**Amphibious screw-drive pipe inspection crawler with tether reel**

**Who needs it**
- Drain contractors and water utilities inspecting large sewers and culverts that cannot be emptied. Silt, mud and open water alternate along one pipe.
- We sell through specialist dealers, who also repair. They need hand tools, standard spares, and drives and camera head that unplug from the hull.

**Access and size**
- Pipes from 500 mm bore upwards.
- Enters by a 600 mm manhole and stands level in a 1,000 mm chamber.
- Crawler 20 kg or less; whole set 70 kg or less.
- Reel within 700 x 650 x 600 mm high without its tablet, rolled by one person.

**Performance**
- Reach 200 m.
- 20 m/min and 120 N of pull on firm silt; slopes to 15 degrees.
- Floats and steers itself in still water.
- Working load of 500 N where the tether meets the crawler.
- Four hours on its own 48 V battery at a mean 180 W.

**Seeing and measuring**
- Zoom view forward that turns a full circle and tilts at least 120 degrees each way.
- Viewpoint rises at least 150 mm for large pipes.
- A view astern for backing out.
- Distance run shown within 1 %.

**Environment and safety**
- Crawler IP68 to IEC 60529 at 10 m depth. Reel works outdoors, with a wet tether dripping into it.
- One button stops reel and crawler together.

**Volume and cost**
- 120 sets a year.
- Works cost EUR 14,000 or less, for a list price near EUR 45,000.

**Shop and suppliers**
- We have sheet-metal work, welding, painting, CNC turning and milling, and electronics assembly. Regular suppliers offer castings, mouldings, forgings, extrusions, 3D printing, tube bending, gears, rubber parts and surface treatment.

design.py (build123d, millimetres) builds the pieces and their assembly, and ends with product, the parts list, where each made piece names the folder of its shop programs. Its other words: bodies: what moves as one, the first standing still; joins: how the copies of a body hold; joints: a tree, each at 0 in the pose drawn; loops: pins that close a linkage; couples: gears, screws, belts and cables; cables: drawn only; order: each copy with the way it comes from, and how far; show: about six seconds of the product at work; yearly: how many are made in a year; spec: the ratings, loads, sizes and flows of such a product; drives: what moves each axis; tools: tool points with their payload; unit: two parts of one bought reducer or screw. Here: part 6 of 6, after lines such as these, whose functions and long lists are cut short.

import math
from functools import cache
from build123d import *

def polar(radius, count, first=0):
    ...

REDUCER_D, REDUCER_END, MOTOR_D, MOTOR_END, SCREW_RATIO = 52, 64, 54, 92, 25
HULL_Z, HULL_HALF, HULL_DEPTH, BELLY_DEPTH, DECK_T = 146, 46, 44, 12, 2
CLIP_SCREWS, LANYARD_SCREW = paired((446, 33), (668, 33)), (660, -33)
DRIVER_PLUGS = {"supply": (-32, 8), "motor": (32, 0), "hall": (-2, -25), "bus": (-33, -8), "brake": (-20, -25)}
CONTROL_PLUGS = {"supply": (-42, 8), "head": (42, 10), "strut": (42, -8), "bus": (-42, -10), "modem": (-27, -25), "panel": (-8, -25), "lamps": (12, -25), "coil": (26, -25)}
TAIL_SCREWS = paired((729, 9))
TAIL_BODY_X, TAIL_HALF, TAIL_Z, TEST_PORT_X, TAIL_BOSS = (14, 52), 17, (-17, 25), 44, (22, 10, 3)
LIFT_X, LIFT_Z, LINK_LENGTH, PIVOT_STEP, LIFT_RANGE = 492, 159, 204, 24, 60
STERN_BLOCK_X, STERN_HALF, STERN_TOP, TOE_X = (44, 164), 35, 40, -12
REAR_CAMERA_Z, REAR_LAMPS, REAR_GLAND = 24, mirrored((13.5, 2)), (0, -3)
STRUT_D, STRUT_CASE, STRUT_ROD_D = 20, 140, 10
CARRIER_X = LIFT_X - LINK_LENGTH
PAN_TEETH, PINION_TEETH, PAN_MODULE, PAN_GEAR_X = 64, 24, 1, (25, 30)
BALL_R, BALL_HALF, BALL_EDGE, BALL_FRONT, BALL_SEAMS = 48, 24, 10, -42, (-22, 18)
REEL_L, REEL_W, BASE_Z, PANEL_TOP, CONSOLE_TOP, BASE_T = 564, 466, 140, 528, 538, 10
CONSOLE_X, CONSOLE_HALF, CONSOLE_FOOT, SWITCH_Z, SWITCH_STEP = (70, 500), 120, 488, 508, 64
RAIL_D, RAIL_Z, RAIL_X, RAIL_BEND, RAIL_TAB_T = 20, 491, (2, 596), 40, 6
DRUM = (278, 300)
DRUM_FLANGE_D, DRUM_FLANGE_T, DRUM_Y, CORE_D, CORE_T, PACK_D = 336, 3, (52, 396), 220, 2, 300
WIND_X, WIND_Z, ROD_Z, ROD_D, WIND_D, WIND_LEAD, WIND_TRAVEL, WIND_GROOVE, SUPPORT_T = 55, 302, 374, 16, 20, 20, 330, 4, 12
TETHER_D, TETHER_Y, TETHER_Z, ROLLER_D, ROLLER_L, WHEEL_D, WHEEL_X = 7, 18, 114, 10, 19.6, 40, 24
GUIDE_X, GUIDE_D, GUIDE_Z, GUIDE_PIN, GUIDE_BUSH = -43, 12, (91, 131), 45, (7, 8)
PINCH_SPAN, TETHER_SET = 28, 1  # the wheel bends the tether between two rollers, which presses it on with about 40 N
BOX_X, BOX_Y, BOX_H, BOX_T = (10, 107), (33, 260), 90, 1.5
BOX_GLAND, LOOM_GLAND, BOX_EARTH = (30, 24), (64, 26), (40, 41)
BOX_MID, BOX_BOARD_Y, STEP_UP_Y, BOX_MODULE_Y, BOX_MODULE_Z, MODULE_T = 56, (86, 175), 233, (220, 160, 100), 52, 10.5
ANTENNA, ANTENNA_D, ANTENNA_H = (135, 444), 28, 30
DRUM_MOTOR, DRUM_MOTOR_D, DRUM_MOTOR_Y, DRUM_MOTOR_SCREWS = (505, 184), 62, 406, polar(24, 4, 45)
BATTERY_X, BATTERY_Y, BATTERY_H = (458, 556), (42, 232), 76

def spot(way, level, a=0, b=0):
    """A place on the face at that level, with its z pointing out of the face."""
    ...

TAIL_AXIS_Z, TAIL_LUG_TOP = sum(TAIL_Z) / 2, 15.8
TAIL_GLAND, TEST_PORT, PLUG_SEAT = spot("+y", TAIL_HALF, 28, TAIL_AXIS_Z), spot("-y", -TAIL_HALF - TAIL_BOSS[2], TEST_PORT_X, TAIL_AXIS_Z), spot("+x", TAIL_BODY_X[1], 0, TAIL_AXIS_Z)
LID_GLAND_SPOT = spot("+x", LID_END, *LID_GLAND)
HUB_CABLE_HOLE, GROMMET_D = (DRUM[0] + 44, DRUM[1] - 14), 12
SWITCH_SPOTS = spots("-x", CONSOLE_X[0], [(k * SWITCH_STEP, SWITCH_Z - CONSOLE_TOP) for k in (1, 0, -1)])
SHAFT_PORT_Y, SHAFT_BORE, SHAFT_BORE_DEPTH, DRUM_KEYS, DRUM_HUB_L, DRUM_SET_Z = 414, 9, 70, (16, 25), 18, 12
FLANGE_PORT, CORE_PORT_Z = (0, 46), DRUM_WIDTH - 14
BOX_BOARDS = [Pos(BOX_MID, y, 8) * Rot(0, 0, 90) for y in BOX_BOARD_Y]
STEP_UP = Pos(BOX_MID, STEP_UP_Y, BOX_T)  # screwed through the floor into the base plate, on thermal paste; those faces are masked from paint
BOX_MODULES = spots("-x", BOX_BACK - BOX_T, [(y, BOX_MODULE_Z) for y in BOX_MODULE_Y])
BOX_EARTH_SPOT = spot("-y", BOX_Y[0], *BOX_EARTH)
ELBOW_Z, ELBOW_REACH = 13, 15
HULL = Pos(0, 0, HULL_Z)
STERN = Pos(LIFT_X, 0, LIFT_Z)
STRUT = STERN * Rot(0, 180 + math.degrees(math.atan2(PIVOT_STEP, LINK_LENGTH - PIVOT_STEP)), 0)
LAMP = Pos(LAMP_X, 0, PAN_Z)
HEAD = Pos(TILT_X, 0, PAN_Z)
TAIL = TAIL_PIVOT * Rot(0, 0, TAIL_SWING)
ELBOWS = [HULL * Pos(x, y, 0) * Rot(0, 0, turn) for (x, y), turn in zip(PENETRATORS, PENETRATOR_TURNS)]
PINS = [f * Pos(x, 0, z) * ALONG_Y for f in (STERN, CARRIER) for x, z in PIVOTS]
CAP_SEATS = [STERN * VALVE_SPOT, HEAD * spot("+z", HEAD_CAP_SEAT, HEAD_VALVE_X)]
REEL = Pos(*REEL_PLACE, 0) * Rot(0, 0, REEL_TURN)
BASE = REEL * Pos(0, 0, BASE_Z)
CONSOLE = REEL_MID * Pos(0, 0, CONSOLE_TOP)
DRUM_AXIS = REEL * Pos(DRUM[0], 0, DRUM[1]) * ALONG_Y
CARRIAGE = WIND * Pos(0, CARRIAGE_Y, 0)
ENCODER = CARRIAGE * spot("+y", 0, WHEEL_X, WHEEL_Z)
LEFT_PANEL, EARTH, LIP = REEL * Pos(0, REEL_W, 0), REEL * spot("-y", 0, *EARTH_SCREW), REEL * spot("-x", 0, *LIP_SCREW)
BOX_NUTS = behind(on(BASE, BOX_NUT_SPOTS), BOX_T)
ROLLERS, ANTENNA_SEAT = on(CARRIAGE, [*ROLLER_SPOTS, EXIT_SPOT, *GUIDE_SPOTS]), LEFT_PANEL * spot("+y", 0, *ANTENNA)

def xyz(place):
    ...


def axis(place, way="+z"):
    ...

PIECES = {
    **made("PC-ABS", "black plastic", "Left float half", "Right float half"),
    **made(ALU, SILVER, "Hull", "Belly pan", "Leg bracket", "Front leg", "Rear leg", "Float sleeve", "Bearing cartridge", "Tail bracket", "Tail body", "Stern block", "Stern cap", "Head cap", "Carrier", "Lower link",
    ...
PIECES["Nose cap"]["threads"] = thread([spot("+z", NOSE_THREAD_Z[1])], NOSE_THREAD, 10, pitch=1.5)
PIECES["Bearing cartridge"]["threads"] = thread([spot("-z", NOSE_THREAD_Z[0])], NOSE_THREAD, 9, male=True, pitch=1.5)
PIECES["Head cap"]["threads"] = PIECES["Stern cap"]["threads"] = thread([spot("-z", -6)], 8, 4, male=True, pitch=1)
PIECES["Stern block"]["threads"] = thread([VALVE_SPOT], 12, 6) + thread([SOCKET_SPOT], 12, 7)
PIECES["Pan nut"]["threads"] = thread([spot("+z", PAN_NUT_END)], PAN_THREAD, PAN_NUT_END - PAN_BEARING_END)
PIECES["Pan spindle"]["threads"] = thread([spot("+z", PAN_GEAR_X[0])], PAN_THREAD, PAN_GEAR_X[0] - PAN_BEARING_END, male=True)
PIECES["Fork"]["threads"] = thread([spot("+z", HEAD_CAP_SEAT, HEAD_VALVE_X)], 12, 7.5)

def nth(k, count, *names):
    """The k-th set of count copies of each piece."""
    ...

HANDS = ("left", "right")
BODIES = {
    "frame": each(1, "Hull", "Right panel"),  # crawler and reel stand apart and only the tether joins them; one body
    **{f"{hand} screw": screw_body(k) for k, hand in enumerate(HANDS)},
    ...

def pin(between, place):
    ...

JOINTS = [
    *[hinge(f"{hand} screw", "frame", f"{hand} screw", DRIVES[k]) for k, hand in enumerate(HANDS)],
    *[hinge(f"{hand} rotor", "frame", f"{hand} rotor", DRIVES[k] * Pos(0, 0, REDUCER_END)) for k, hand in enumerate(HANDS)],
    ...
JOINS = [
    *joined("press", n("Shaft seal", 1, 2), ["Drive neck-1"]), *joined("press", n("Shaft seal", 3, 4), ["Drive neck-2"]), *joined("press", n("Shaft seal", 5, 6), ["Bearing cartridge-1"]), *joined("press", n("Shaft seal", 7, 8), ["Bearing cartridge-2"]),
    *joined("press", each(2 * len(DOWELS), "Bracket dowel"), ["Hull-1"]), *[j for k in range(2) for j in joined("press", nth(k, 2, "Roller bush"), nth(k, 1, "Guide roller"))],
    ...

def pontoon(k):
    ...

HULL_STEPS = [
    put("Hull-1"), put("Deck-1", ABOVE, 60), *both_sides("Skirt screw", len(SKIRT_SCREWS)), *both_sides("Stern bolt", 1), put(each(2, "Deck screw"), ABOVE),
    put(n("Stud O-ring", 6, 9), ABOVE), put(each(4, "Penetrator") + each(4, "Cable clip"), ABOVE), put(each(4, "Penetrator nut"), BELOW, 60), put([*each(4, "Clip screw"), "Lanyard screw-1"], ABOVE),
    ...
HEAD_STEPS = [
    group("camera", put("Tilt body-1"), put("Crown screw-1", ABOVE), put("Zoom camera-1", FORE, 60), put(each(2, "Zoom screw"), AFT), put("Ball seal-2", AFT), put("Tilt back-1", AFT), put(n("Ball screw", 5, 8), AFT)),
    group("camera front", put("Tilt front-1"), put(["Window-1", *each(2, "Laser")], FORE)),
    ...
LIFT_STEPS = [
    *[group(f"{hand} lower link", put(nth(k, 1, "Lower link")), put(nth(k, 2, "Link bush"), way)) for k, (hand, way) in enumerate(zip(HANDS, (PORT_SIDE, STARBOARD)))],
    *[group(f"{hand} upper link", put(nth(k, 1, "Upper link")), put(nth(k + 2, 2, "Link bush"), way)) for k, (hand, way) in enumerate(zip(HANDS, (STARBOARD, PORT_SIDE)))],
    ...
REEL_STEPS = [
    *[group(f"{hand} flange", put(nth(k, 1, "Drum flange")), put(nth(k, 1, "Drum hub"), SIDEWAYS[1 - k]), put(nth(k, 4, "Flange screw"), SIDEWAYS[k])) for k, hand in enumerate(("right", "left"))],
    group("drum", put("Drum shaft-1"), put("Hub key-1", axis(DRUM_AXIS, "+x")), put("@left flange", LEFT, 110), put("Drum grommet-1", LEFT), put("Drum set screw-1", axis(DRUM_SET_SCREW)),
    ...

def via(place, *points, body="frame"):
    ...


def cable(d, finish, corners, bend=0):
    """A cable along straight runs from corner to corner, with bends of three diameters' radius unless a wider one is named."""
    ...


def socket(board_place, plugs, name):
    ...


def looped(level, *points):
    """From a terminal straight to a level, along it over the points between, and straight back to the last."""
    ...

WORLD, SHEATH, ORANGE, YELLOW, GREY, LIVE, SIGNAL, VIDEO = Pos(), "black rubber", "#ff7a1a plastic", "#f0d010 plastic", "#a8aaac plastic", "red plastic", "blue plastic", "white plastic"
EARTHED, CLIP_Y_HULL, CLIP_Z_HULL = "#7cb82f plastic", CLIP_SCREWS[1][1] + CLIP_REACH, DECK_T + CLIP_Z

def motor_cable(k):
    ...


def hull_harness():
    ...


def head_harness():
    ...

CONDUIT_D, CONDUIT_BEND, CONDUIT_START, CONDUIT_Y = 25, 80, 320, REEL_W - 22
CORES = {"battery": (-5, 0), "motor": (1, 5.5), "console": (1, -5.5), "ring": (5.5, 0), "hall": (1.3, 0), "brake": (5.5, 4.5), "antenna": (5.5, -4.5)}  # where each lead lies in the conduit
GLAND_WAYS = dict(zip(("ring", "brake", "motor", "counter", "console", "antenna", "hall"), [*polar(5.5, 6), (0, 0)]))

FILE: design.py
def reel_harness():
    control, driver = [lambda name, b=b, p=p: socket(BASE * b, p, name) for b, p in zip(BOX_BOARDS, (CONTROL_PLUGS, DRIVER_PLUGS))]
    step_up, contactor, modem, monitor = [lambda x, y, out=0, m=m: (BASE * m * Pos(x, y, MODULE_T + out)).position for m in (STEP_UP, *BOX_MODULES)]
    level = lambda p, z: (p.X, p.Y, BASE_Z + z)
    stub = lambda unit_at, x, y, out=14: via(WORLD, unit_at(x, y), unit_at(x, y, out))
    drop = lambda plug, z: via(WORLD, level(plug, z), plug)
    gx, gz, lx, lz = BOX_GLAND[0], BASE_Z + BOX_GLAND[1], LOOM_GLAND[0], BASE_Z + LOOM_GLAND[1]
    switch = lambda k, back: via(CONSOLE * SWITCH_SPOTS[k], (0, 0, -42 - back))
    mx, mz, hx, hz = *DRUM_MOTOR, *HUB_CABLE_HOLE

    def outlet(name, z):
        a, b = GLAND_WAYS[name]
        way_in = [(28, BASE_Z + z), (28, lz + b)] if z > LOOM_GLAND[1] + 10 else [(12, lz + b)]  # a low lead runs straight into the gland
        return via(REEL, *[(lx + a, BOX_Y[1] - back, height) for back, height in way_in], (lx + a, BOX_Y[1] + 28, lz + b))

    def duct(name):
        a, b = CORES[name]
        bend = [(gx + CONDUIT_BEND + x, CONDUIT_Y - CONDUIT_BEND + y, gz + b) for x, y in polar(CONDUIT_BEND - a, 20, 180)[:-6:-1]]
        return via(REEL, (gx + a, CONDUIT_START - 8, gz + b), (gx + a, CONDUIT_Y - CONDUIT_BEND, gz + b), *bend, (DRUM[0] - 20, CONDUIT_Y - a, gz + b))

    ducted = lambda name, z: outlet(name, z) + duct(name)
    in_drum = lambda a, b: via(DRUM_AXIS, (b, a, REEL_W + 6), (b, a, SHAFT_PORT_Y + b), (30, a, SHAFT_PORT_Y + b), (26 + a, 38, SHAFT_PORT_Y - 3 + b), (a, FLANGE_PORT[1] + b, SHAFT_PORT_Y - 3 + b),
                               (a, FLANGE_PORT[1] + b, DRUM_Y[0] + CORE_PORT_Z + b), (a, CORE_D / 2, DRUM_Y[0] + CORE_PORT_Z + b), body="drum")
    return [
        cable(CONDUIT_D, "black plastic", via(REEL, (gx, CONDUIT_START, gz), (gx, CONDUIT_Y, gz), (DRUM[0] - 20, CONDUIT_Y, gz)), CONDUIT_BEND),  # corrugated
        cable(9, "#35a03a plastic", via(WORLD, contactor(-18, 0)) + via(REEL, (gx, BOX_MODULE_Y[0], gz), (gx, BOX_Y[1] + 22, gz)) + duct("battery")
              + via(REEL, (410, CONDUIT_Y, gz), (410, BATTERY_Y[1] - 30, gz), (BATTERY_X[0], BATTERY_Y[1] - 30, gz))),
        *[cable(d, SHEATH, drop(driver(name), z)[::-1] + ducted(name, z) + via(REEL, (mx - back, CONDUIT_Y - 6, gz + 2), (mx - back, y, mz), (mx - DRUM_MOTOR_D / 2 + 0.6, y, mz)))
          for d, name, back, z, y in ((5, "motor", 68, 31, 276), (2.5, "hall", 62, 50, 266), (2.5, "brake", 58, 54, 260))],
        cable(2.5, EARTHED, via(EARTH, (0, 4, -5), (0, 24, -5)) + via(BASE * BOX_EARTH_SPOT, (0, 24, 1.5), (0, 2.75, 1.5))),  # bonds the frame to the box
        cable(1.5, EARTHED, via(BOX_NUTS[2], (0, 0, 4.5), (0, 0, 18)) + stub(monitor, -10, -12)[::-1]),
        cable(4.5, YELLOW, stub(modem, 18, 0, 22) + ducted("ring", 70)
              + via(REEL, (hx, CONDUIT_Y - 2, gz), (hx, CONDUIT_Y - 2, hz), (hx, REEL_W + 24, hz), (DRUM[0] + 10.5, REEL_W + 24, DRUM[1] - 3.3))),
        cable(2.5, SHEATH, stub(modem, 6, 12) + ducted("antenna", 58) + via(REEL, (376, CONDUIT_Y, gz), (376, CONDUIT_Y + 8, RAIL_Z), (ANTENNA[0], CONDUIT_Y, RAIL_Z)) + via(ANTENNA_SEAT, (0, 0, -22), (0, 0, -9))),
        cable(5, SHEATH, drop(control("panel"), 74)[::-1] + ducted("console", 74) + via(REEL, (385, CONDUIT_Y, gz), (385, CONDUIT_Y + 8, SWITCH_Z), (140, CONDUIT_Y + 8, SWITCH_Z)) + switch(0, 28) + switch(0, 0)),
        *[cable(2, SHEATH, switch(k, 0) + switch(k, 14) + switch(k + 1, 14) + switch(k + 1, 0)) for k in range(2)],
        cable(4.5, GREY, drop(control("head"), 80)[::-1] + outlet("counter", 80) + via(REEL, (36, BOX_Y[1] + 48, gz + 16), (0, BOX_Y[1] + 26, gz + 28), (2, 190, 200), (2, 180, 240), (22, 238, 285))
              + via(ENCODER, (-58, 0, -28), (-18.5, 0, -28), body="carriage"), 20),
        *[cable(3, finish, via(WORLD, contactor(-8, y)) + stub(step_up, 19, y - 13, 32)[::-1]) for finish, y in ((LIVE, 8), (SHEATH, 12))],
        cable(3, LIVE, stub(contactor, 4, -12, 12) + drop(control("supply"), 56)), cable(4, LIVE, stub(contactor, 12, -6, 22) + drop(driver("supply"), 64)),
        cable(1.5, SIGNAL, drop(control("coil"), 36)[::-1] + via(WORLD, monitor(-16, 6))), cable(1.5, SIGNAL, stub(monitor, 22, 6, 8) + stub(contactor, 22, -10, 8)[::-1]),  # the coil, through the monitor's contact
        cable(2.5, SHEATH, stub(contactor, 16, 4, 18) + drop(control("panel") + Vector(2, 0, 0), 68)),  # takes the fused feed and the coil to the console lead
        cable(3, YELLOW, stub(step_up, -12, -12, 32) + stub(modem, -8, 10, 20)[::-1]), cable(2.5, YELLOW, stub(modem, 10, -12, 10) + stub(monitor, 10, 12, 10)[::-1]),
        cable(2, SIGNAL, stub(modem, -4, -8) + drop(control("modem"), 48)),
        cable(2, SIGNAL, looped(BASE_Z + 27, control("bus"), driver("bus"))),
        cable(1.8, LIVE, in_drum(1, 0)), cable(1.8, SHEATH, in_drum(-1, 0)), cable(1.2, SIGNAL, in_drum(0, -1.6))]


PAID_OUT = (via(CARRIAGE, (DRUM[0] - WIND_X - 30, TETHER_Y, DRUM[1] - WIND_Z + PACK_D / 2), (WHEEL_X + 28, TETHER_Y, TETHER_Z),
                *[(WHEEL_X + s * PINCH_SPAN / 2, TETHER_Y, TETHER_Z + (0.2 if s else -1.35 * TETHER_SET)) for s in (1, 0, -1)], (GUIDE_X - 37, TETHER_Y, TETHER_Z), body="carriage")
            + via(REEL, (-20, 272, 366), (-16, 88, 342), (-22, -22, 316)) + via(WORLD, (112, 205, 172), (290, 205, 170), (400, 260, 140), (520, 275, TETHER_D / 2 + 0.5), (850, 220, TETHER_D / 2 + 0.5), (856, -40, TETHER_D / 2 + 0.5))
            + via(TAIL, (TAIL_BODY_X[1] + 64, 0, -70), (TAIL_BODY_X[1] + 60, 0, TAIL_AXIS_Z), (TAIL_BODY_X[1] + 9, 0, TAIL_AXIS_Z), body="tail"))
UNDER_COVER, BIGHT_X, BIGHT_Y, BIGHT_Z = (-13.5, 170.5), 410, 20, (LIFT_Z, 189)  # both lift cables lie in a bight that opens as the arm rises

# Leads that carry both poles in one sheath are drawn as one
# Supply rails
#   48 V, 19 A   battery with BMS and 25 A fuse; the green lead, 2 x 2.5 mm2, to the contactor. Its fuses: 20 A for the step-up converter, 7.5 A for driver board 3, and 1 A for the feed that
#                the power button switches to control board 2, which pulls the contactor in. One contact of the stop button breaks the coil, and so drum and tether; the other drops RUN.
#                In the hull a link stands for it.
#   200 V, 4 A   step-up converter, isolated from the frame; through the reel modem, the drum's slip ring, the tether (two cores a pole, 10.7 ohm), the tail and the crawler modem
#                to the step-down converter. At the crawler's peak of 513 W it gives 3.3 A and 654 W, and 165 V are left.
#                The fifth core bonds hull and frame and the sixth loops back through the tether plug: leakage or a pulled plug trips the insulation monitor, which breaks the coil too.
#   48 V, 12.5 A step-down converter; red leads to both driver boards and the control board in the hull. Each driver board's chopper burns braking energy above 56 V.
#   24 V, 3.5 A  each control board; strut, lamps, cameras, modem, monitor, encoder, and by the camera cable and the pan slip ring both servo boards. Each board makes its own 3.3 V.
# Loads
#   screw motors with Hall sensors, 4.4 A at most: driver boards 1 and 2, the orange cables
#   drum motor with Hall sensors and brake, 4.4 A: driver board 3, three leads in the conduit
#   lift strut and its potentiometer, 0.5 A: control board 1, the strut cable; inclination and pressure sensors are on that board
#   pan motor, its encoder, the home switch and four lamps, 1.5 A: servo board 1; tilt motor, its encoder, main lamps, zoom camera with its lasers and demister, 1 A: servo board 2
#   rear camera and rear lamps: control board 1
#   metre counter: control board 2, the grey lead; stop button, speed knob and power button: control board 2, the console lead
# Signals
#   video: Ethernet, the white leads. The zoom camera's runs through the cable trunnion, the pan slip ring, two pairs of the camera cable and its connector to the crawler modem,
#   as does the rear camera's; then over the tether to the reel modem, and by the coaxial lead to the antenna and the tablet
#   commands: CAN, ended by the jumpers on driver board 1 and servo board 2, and in the reel on driver board 3 and in the encoder
#   homing: pan turns until the magnet passes the home switch, which corrects the count at each pass; tilt turns at low current to its stop
CABLES = [
    cable(TETHER_D, YELLOW, PAID_OUT, 150),
    motor_cable(0), motor_cable(1),
    cable(5, SHEATH, via(ELBOWS[3], (9, 0, ELBOW_Z), (22, 0, ELBOW_Z)) + via(WORLD, *[(BIGHT_X, BIGHT_Y, z) for z in BIGHT_Z])
          + via(WORLD, *[(x, y, BIGHT_Z[1]) for x, y in ((LIFT_X + 6, BIGHT_Y), (LIFT_X + 6, -BIGHT_Y), (CARRIER_X + 80, -BIGHT_Y))], (CARRIER_X + 48, *UNDER_COVER), body="arm") + via(WORLD, (CARRIER_X - 8, *UNDER_COVER), body="carrier")
          + via(LAMP * LID_GLAND_SPOT, (0, 0, 28), (0, 0, -5), body="carrier")),
    cable(3.5, SHEATH, via(ELBOWS[2], (9, 0, ELBOW_Z), (22, 0, ELBOW_Z)) + via(WORLD, (BIGHT_X + 6, -BIGHT_Y, BIGHT_Z[0]), (BIGHT_X + 6, -BIGHT_Y, BIGHT_Z[1] - 6))
          + via(STRUT, (22, -BIGHT_Y - 2, -21), (22, 0, -21), (22, 0, 0.5 - STRUT_D / 2), body="strut")),
    cable(5, SHEATH, via(TAIL * TAIL_GLAND, (0, 0, -5), (0, 0, 32), body="tail") + via(TAIL, (-12, TAIL_HALF + 26, TAIL_AXIS_Z + 4), body="tail") + via(HULL, (TAIL_SCREWS[0][0] - 6, 26, 12))
          + via(STERN * spot("+x", STERN_BLOCK_X[1], *REAR_GLAND), (0, 0, 34), (0, 0, -6))),
    cable(3, SHEATH, via(TAIL, (TAIL_BODY_X[1] - 9, 0, TAIL_AXIS_Z), (28, 0, TAIL_AXIS_Z), (28, TAIL_HALF - 5, TAIL_AXIS_Z), body="tail")),
    cable(1, "stainless steel", via(CAP_SEATS[0], (6, -5, 11), (16, -22, 11), (27, -29, -12)) + via(HULL, (*LANYARD_SCREW, DECK_T + 12), (*LANYARD_SCREW, DECK_T + 3)), 20),  # the cap's lanyard
    *hull_harness(), *head_harness(), *reel_harness()]


product = {
    "name": "Amphibious screw-drive pipe inspection crawler with tether reel",
    "yearly": 120,
    "pieces": PIECES,
    "bodies": BODIES,
    "joins": JOINS,
    "joints": JOINTS,
    "loops": [*[pin([f"{hand} link", "carrier"], PINS[2]) for hand in HANDS], pin(["strut rod", "carrier"], PINS[3])],
    "couples": [
        *[{"follows": f"{hand} rotor", "drive": f"{hand} screw", "ratio": SCREW_RATIO, "between": nth(k, 1, "Screw rotor", "Reducer output"), "unit": True} for k, hand in enumerate(HANDS)],
        {"follows": "pinion", "drive": "pan", "ratio": -PAN_TEETH / PINION_TEETH, "between": ["Pan pinion-1", "Pan wheel-1"]},
        {"follows": "tilt pulley", "drive": "tilt", "between": ["Motor pulley-1", "Tilt pulley-1"], "belt": "Tilt belt-1"},
        {"follows": "drum motor", "drive": "drum", "between": ["Motor sprocket-1", "Drum sprocket-1"], "belt": "Drive chain-1"},
        {"follows": "wind screw", "drive": "drum", "between": ["Wind sprocket-1", "Take-off sprocket-1"], "belt": "Wind chain-1"},  # it runs open, at 15 rpm
        {"follows": "level wind", "drive": "wind screw", "ratio": WIND_LEAD / 360, "between": ["Pawl block-1", "Reversing screw-1"], "unit": True}],  # the pawl turns back at each end; one way only
    "drives": [
        *[{"joint": f"{hand} screw", "by": nth(k, 1, "Screw stator", "Screw rotor"), "rated": 8, "peak": 11, "speed": 750} for k, hand in enumerate(HANDS)],  # 26 m/min and 145 N for the pair
        {"joint": "lift", "by": ["Strut case-1", "Strut rod-1"], "rated": 15, "peak": 19, "speed": 8, "brake": True},
        {"joint": "pan", "by": ["Pan motor-1", "Pan motor shaft-1"], "rated": 1, "peak": 2, "speed": 40},
        {"joint": "tilt", "by": ["Tilt motor-1", "Tilt motor shaft-1"], "rated": 0.45, "peak": 0.8, "speed": 40},
        {"joint": "drum", "by": ["Drum motor-1", "Drum motor shaft-1"], "rated": 20, "peak": 30, "speed": 240, "brake": True}],
    "tools": [{"on": "Window-1", "at": xyz(HEAD * Pos(BALL_FRONT, 0, 0)), "payload_kg": 0}],
    "cables": CABLES,
    "order": [*HULL_STEPS, *HEAD_STEPS, *LIFT_STEPS, *pontoon(0), *pontoon(1), *REEL_STEPS],
    "show": [
        {"light": True, "seconds": 0.5},
        {"move": {"left screw": 720, "right screw": -720, "drum": -360}, "seconds": 2, "steady": True},
        {"move": {"lift": 45, "tilt": 60}, "seconds": 1.5},
        {"move": {"pan": 180, "tilt": -60}, "seconds": 1.5},
        {"move": {"lift": 0, "pan": 0, "tilt": 0, "left screw": 0, "right screw": 0, "drum": 0}, "seconds": 2}],
    # watts is the mean over a run (900 at most); IP68 holds for the crawler, and the reel is an open frame
    # the tail's working load covers the reel's peak pull of 264 N with the crawler's weight hanging on it
    # grams includes 250 for the reel's loose strap
    "spec": {"grams": 61700, "volts": 48, "watts": 180, "ip": 68, "run_hours": 4, "loads": [{"on": "Tail body-1", "newtons": 500, "way": axis(TAIL, "+x")}, {"joint": "drum", "newton_metres": 20}]},
}
